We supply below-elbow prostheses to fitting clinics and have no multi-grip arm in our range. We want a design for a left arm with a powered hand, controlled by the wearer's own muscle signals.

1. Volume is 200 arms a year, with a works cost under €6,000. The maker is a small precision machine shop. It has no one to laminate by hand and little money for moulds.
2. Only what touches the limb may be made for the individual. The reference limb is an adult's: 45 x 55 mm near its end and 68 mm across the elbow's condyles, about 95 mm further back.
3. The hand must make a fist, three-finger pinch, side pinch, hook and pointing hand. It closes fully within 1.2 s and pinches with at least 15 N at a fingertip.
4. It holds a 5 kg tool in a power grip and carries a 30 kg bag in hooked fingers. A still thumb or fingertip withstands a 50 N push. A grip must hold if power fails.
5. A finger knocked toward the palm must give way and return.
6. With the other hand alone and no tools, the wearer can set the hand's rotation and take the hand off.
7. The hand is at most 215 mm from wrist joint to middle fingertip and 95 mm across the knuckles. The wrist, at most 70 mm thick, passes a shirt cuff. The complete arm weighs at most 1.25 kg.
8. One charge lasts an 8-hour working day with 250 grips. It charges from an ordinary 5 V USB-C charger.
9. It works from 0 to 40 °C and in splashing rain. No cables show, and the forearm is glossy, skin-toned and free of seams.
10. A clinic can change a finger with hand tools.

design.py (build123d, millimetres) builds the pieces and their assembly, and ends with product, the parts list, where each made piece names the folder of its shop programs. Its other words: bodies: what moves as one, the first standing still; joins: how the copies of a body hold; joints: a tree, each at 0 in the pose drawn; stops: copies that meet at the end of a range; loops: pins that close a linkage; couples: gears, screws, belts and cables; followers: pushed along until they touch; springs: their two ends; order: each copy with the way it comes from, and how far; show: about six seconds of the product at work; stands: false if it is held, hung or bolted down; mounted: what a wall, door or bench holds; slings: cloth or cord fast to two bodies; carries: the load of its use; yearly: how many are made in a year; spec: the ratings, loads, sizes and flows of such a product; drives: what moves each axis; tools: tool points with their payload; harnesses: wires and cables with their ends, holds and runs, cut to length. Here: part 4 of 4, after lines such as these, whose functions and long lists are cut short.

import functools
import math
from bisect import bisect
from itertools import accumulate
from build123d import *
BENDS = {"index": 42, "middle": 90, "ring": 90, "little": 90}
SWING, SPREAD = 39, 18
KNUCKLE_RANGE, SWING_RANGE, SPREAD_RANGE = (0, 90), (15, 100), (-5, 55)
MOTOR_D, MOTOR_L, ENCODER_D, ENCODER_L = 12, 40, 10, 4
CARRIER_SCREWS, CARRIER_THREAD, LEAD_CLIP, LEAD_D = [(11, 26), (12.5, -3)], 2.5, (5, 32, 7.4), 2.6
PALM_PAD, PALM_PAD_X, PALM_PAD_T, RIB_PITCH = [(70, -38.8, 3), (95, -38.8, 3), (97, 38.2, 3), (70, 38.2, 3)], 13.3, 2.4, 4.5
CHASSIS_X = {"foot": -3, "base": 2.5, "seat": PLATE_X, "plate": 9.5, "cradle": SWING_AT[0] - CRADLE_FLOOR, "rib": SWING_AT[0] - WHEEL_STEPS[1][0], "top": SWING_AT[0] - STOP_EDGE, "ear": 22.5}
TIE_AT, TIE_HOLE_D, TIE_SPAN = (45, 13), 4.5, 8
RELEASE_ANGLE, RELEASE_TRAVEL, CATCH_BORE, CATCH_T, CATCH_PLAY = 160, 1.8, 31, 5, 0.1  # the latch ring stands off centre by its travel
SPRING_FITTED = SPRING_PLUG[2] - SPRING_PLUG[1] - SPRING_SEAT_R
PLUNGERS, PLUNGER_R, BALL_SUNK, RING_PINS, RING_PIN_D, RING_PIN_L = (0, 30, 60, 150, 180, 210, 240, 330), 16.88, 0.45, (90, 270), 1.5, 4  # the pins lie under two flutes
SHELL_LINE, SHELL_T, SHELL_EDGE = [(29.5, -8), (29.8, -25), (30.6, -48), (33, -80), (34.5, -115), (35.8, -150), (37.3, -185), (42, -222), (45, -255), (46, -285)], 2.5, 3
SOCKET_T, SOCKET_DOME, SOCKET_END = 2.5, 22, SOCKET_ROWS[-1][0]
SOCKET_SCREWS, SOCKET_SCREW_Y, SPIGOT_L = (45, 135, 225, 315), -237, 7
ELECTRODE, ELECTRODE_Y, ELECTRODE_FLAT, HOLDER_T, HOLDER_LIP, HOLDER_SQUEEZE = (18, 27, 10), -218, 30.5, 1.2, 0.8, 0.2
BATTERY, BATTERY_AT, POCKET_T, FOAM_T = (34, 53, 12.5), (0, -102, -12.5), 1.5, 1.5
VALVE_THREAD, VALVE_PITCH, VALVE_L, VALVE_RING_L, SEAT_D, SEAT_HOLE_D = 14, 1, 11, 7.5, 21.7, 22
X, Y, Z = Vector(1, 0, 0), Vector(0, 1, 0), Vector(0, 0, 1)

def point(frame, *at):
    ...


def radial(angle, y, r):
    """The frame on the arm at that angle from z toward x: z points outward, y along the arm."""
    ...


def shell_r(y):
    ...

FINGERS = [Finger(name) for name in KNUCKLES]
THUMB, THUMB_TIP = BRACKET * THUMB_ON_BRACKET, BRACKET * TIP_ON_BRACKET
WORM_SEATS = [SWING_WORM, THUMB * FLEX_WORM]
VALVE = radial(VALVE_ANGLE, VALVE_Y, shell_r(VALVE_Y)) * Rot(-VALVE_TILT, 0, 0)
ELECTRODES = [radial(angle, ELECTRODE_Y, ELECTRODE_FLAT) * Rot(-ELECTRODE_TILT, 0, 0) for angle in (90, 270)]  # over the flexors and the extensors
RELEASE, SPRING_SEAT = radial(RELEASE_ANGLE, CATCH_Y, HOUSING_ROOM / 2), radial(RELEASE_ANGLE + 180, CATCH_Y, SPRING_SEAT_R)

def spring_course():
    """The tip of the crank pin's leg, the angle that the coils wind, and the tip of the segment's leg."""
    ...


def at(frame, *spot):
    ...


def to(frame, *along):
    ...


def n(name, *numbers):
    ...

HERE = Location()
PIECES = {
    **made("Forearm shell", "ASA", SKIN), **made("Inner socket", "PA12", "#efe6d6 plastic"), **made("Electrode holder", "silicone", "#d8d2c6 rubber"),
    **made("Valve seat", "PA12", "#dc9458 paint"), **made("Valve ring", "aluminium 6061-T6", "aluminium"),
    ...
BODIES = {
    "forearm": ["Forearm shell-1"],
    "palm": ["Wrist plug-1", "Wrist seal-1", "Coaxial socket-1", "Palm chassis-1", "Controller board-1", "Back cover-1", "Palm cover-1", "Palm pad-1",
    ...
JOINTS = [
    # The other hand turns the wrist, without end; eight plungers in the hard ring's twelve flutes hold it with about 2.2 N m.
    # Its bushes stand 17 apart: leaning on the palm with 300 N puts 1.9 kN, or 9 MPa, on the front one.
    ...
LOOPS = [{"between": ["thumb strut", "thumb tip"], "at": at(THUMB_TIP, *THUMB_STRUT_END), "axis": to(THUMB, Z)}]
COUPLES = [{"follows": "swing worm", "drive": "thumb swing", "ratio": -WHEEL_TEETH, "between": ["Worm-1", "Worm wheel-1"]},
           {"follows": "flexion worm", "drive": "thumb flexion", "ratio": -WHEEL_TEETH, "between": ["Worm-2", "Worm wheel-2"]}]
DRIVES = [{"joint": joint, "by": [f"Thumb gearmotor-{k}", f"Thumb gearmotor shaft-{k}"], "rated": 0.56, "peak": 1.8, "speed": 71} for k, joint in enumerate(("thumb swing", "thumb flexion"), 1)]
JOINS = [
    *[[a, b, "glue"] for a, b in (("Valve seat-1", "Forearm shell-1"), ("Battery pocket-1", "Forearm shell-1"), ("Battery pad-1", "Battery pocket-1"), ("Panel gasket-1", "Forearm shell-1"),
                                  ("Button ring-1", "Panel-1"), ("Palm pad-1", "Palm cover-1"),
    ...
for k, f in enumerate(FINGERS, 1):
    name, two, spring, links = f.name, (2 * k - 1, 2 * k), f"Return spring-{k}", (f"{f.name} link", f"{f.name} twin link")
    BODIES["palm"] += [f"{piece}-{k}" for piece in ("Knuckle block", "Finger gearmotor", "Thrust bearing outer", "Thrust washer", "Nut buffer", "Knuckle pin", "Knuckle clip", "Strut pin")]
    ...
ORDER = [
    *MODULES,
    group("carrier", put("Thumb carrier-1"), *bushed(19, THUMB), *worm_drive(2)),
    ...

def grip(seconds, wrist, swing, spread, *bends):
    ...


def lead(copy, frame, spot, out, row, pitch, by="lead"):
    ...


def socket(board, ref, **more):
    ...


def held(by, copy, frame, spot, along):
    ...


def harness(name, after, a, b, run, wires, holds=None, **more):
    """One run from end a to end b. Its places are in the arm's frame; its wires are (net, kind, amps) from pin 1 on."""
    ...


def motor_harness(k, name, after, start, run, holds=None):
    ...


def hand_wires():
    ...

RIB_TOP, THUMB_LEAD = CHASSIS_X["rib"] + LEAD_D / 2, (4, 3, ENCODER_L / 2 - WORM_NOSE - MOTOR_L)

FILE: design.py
HARNESSES = [
    *[motor_harness(k, f.name.title(), "Controller screw-1", lead(f"Finger gearmotor-{k}", f.screw, (0, 0, -MOTOR_L), -Z, Y, 0.7), run)
      for k, (f, run) in enumerate(zip(FINGERS, ([34, (-6, 25, 25), (-10, 15, 20)], [40, (-5, 25, 6), (-7, 13, 9), (-13, 15, 13)], [40, (-5, 25, -6), (-7, 13, -9), (-13, 15, -13)], [34, (-5, 24, -25), (-7, 14, -21)])), 1)],
    motor_harness(5, "Swing", "Thumb gearmotor-1", lead("Thumb gearmotor-1", WORM_SEATS[0], THUMB_LEAD, Y, Z, 0.5),
                  [50, (11, 35, -28), (12, 44, -22), (13, 50, -12), "rib", 57, (13, 55, 12), (8, 61, 16), (-2, 62, 17), (-11, 67, 18)], {"rib": held("glue", "Palm chassis-1", HERE, (RIB_TOP, 52, 0), Z)}),
    motor_harness(6, "Flexion", "Thumb axle-1", lead("Thumb gearmotor-2", WORM_SEATS[1], THUMB_LEAD, Y, Z, 0.5),
                  [21, point(THUMB, 5, 43, 4.8), "thumb", 57, point(THUMB, 1, 17, 5), (19, 39, 22), "plate", 47, (11, 57, 17), (2, 59, 18), (-9, 58, 18)],
                  {"thumb": {"by": "Thumb segment-1", "at": at(THUMB, *LEAD_CLIP), "along": to(THUMB, Y)}, "plate": {"tie": "Palm chassis-1", "at": at(HERE, CHASSIS_X["plate"] + LEAD_D / 2, *TIE_AT), "along": to(HERE, Y)}}),
    harness("Hand lead", "Controller screw-1", lead("Coaxial socket-1", HERE, (0, -0.5, 0), Y, Z, 0.6), socket("Controller", "J7", fitted_in_place=True), [28, (-6, 11, 0)], hand_wires()),
    harness("Battery", "@battery", lead("Battery-1", Pos(BATTERY_AT), (-3, BATTERY[1] / 2, 0), Y, X, 2.5), socket("Panel", "BT1", keyed="a female plug, where the supply's is male"), [150, (-4, -66, -2), (-14, -79, 8), (-18, -110, 6), (-8, -132, 6)],
            [("PACK", "AWG18 silicone red", 2.7), ("GND", "AWG18 silicone black", 2.7)]),
    harness("Thermistor", "@battery", lead("Battery-1", Pos(BATTERY_AT), (4, BATTERY[1] / 2, 0), Y, X, 1), socket("Panel", "J2"), [170, (2, -68, -4), (-6, -79, -1), (-14, -110, -1), (-12, -140, 0), (-4, -152, 16)],
            [("NTC", "AWG28 PTFE white", 0.001), ("GND", "AWG28 PTFE black", 0.001)]),
    harness("Supply", "Socket screw-4", socket("Panel", "J3"), socket("Wrist", "J1", keyed="by its length"), [120, (10, -140, 0), (24, -118, -4), (20, -88, 10), "wall", 90, (14, -54, 8), (2, -74, 4), (-8, -68, 14)],
            [("GND", "AWG18 silicone black", 2.7), ("+7V4", "AWG18 silicone red", 2.7)], {"wall": held("tape", "Forearm shell-1", radial(68, -68, shell_r(-68)), (0, 0, -SHELL_T - 2.4), Y)}),

    # The electrodes' leads and the air tube lie in loops, so that the socket can be drawn out.
    *[harness(f"Electrode {k}", f"Electrode-{k}", lead(f"Electrode-{k}", site, (4, ELECTRODE[1] / 2, 3.2), Y, X, 1), socket("Wrist", f"J{5 - k}", keyed="by a coloured sleeve"),
              [27, "cup", 285, (25 * side, -160, -3), (26 * side, -130, -12), (23 * side, -73, -10), (25 * side, -88, 2), (28 * side, -125, 6), (22 * side, -110, 16), (17 * side, -71, 12), (8 * side, -64, -10)],
              [(net, f"AWG28 PTFE {colour}", 0.002) for net, colour in ((f"FEED{3 - k}", "red"), (f"SIGNAL{3 - k}", "white"), ("GND", "black"))],
              {"cup": held("tape", "Inner socket-1", site, (0, 38, 0.8), Y)}) for k, (site, side) in enumerate(zip(ELECTRODES, (1, -1)), 1)],
    harness("Air tube", "Inner socket-1", lead("Valve body-1", VALVE, (0, 0, -VALVE_L - SPIGOT_L), -Z, X, 1, "fitting"), lead("Inner socket-1", HERE, (0, SOCKET_END + SPIGOT_L, 0), Y, X, 1, "fitting"), [160, (-6, -120, 5), (-20, -106, 7), (-8, -86, 5), (8, -98, 1), (3, -128, 0)], [],
            cables=[{"kind": "silicone hose 4x2.5", "d": 4, "from": "a", "to": "b"}]),
]

product = {
    "name": "Myoelectric prosthetic arm with hand",
    "yearly": 200,  # forearm and hand are stock parts; only the inner socket is made for its wearer
    "pieces": PIECES, "bodies": BODIES, "joins": JOINS, "joints": JOINTS, "loops": LOOPS, "couples": COUPLES, "drives": DRIVES,
    "followers": [{"joint": f"detent {k}", "between": [f"Plunger ball-{k}", "Detent ring-1"], "toward": -1} for k in range(1, len(PLUNGERS) + 1)]
    + [{"joint": "power switch", "between": ["Power switch button-1", "Power button-1"], "toward": -1}],
    # Each spring rides with its finger and presses on the crank pin with one leg; only a knock winds it further
    "springs": [{"copy": f"Return spring-{k}", "from": [f"{f.name} finger", at(f.first, spring_course()[0])], "to": [f"{f.name} finger", at(f.first, spring_course()[2])]} for k, f in enumerate(FINGERS, 1)]
    + [{"copy": "Latch spring-1", "from": ["forearm", at(SPRING_SEAT, Z * SPRING_FITTED)], "to": ["wrist release", at(SPRING_SEAT)]}],
    "stops": [{"joint": "wrist release", "at": 0, "between": ["Wrist latch-1", "Wrist housing-1"]}, {"joint": "wrist release", "at": RELEASE_TRAVEL, "between": ["Release button-1", "Wrist housing-1"]},
              {"joint": "wrist.slide", "at": 0, "between": ["Wrist plug-1", "Front bush-1"]},
              {"joint": "thumb swing", "at": SWING_RANGE[0] - SWING, "between": ["Swing bracket-1", "Palm chassis-1"]},
              {"joint": "thumb flexion", "at": SPREAD - SPREAD_RANGE[1], "between": ["Thumb carrier-1", "Swing bracket-1"]}],
    "slings": [["Thumb boot-1", "palm", "thumb"]],  # fast to the palm cover by its flange and to the segment by its hem; it folds between them
    "order": ORDER, "harnesses": HARNESSES,
    "tools": [{"on": "Palm pad-1", "at": at(HERE, PALM_PAD_X + PALM_PAD_T, 80, 0), "payload_kg": 5}],  # held by friction in a power grip; the hook grip's 30 kg stand under "carries"
    "show": [
        grip(1.1, 0, 20, 48, 2, 2, 2, 2),  # open hand
        grip(1, -60, 85, 48, 8, 8, 8, 8),  # thumb opposed
        grip(1, -60, 85, 17, 49.5, 51.9, 88, 88),  # three-finger pinch
        grip(0.9, -60, 60, 50, 4, 4, 4, 4),  # release
        grip(1, -30, 25, 35, 2, 88, 88, 88),  # pointing
        grip(1, 0, SWING, SPREAD, *BENDS.values()),
    ],
    "carries": [{"on": n("Finger segment", 2, 3, 4), "newtons": 300, "way": [0, 1, 0]},  # a 30 kg bag in the hooked fingers
                {"on": ["Thumb pad-1"], "newtons": 50, "way": to(THUMB_TIP, X)},  # a push on the locked thumb
                {"on": ["Finger pad-1"], "newtons": 50, "way": to(FINGERS[0].tip, -X)}],  # and on one locked finger
    "stands": False, "mounted": ["Inner socket-1"],  # it hangs on the condyles by its wings, and suction keeps it from sliding
    "spec": {"grams": 1000, "volts": 7.4},
}
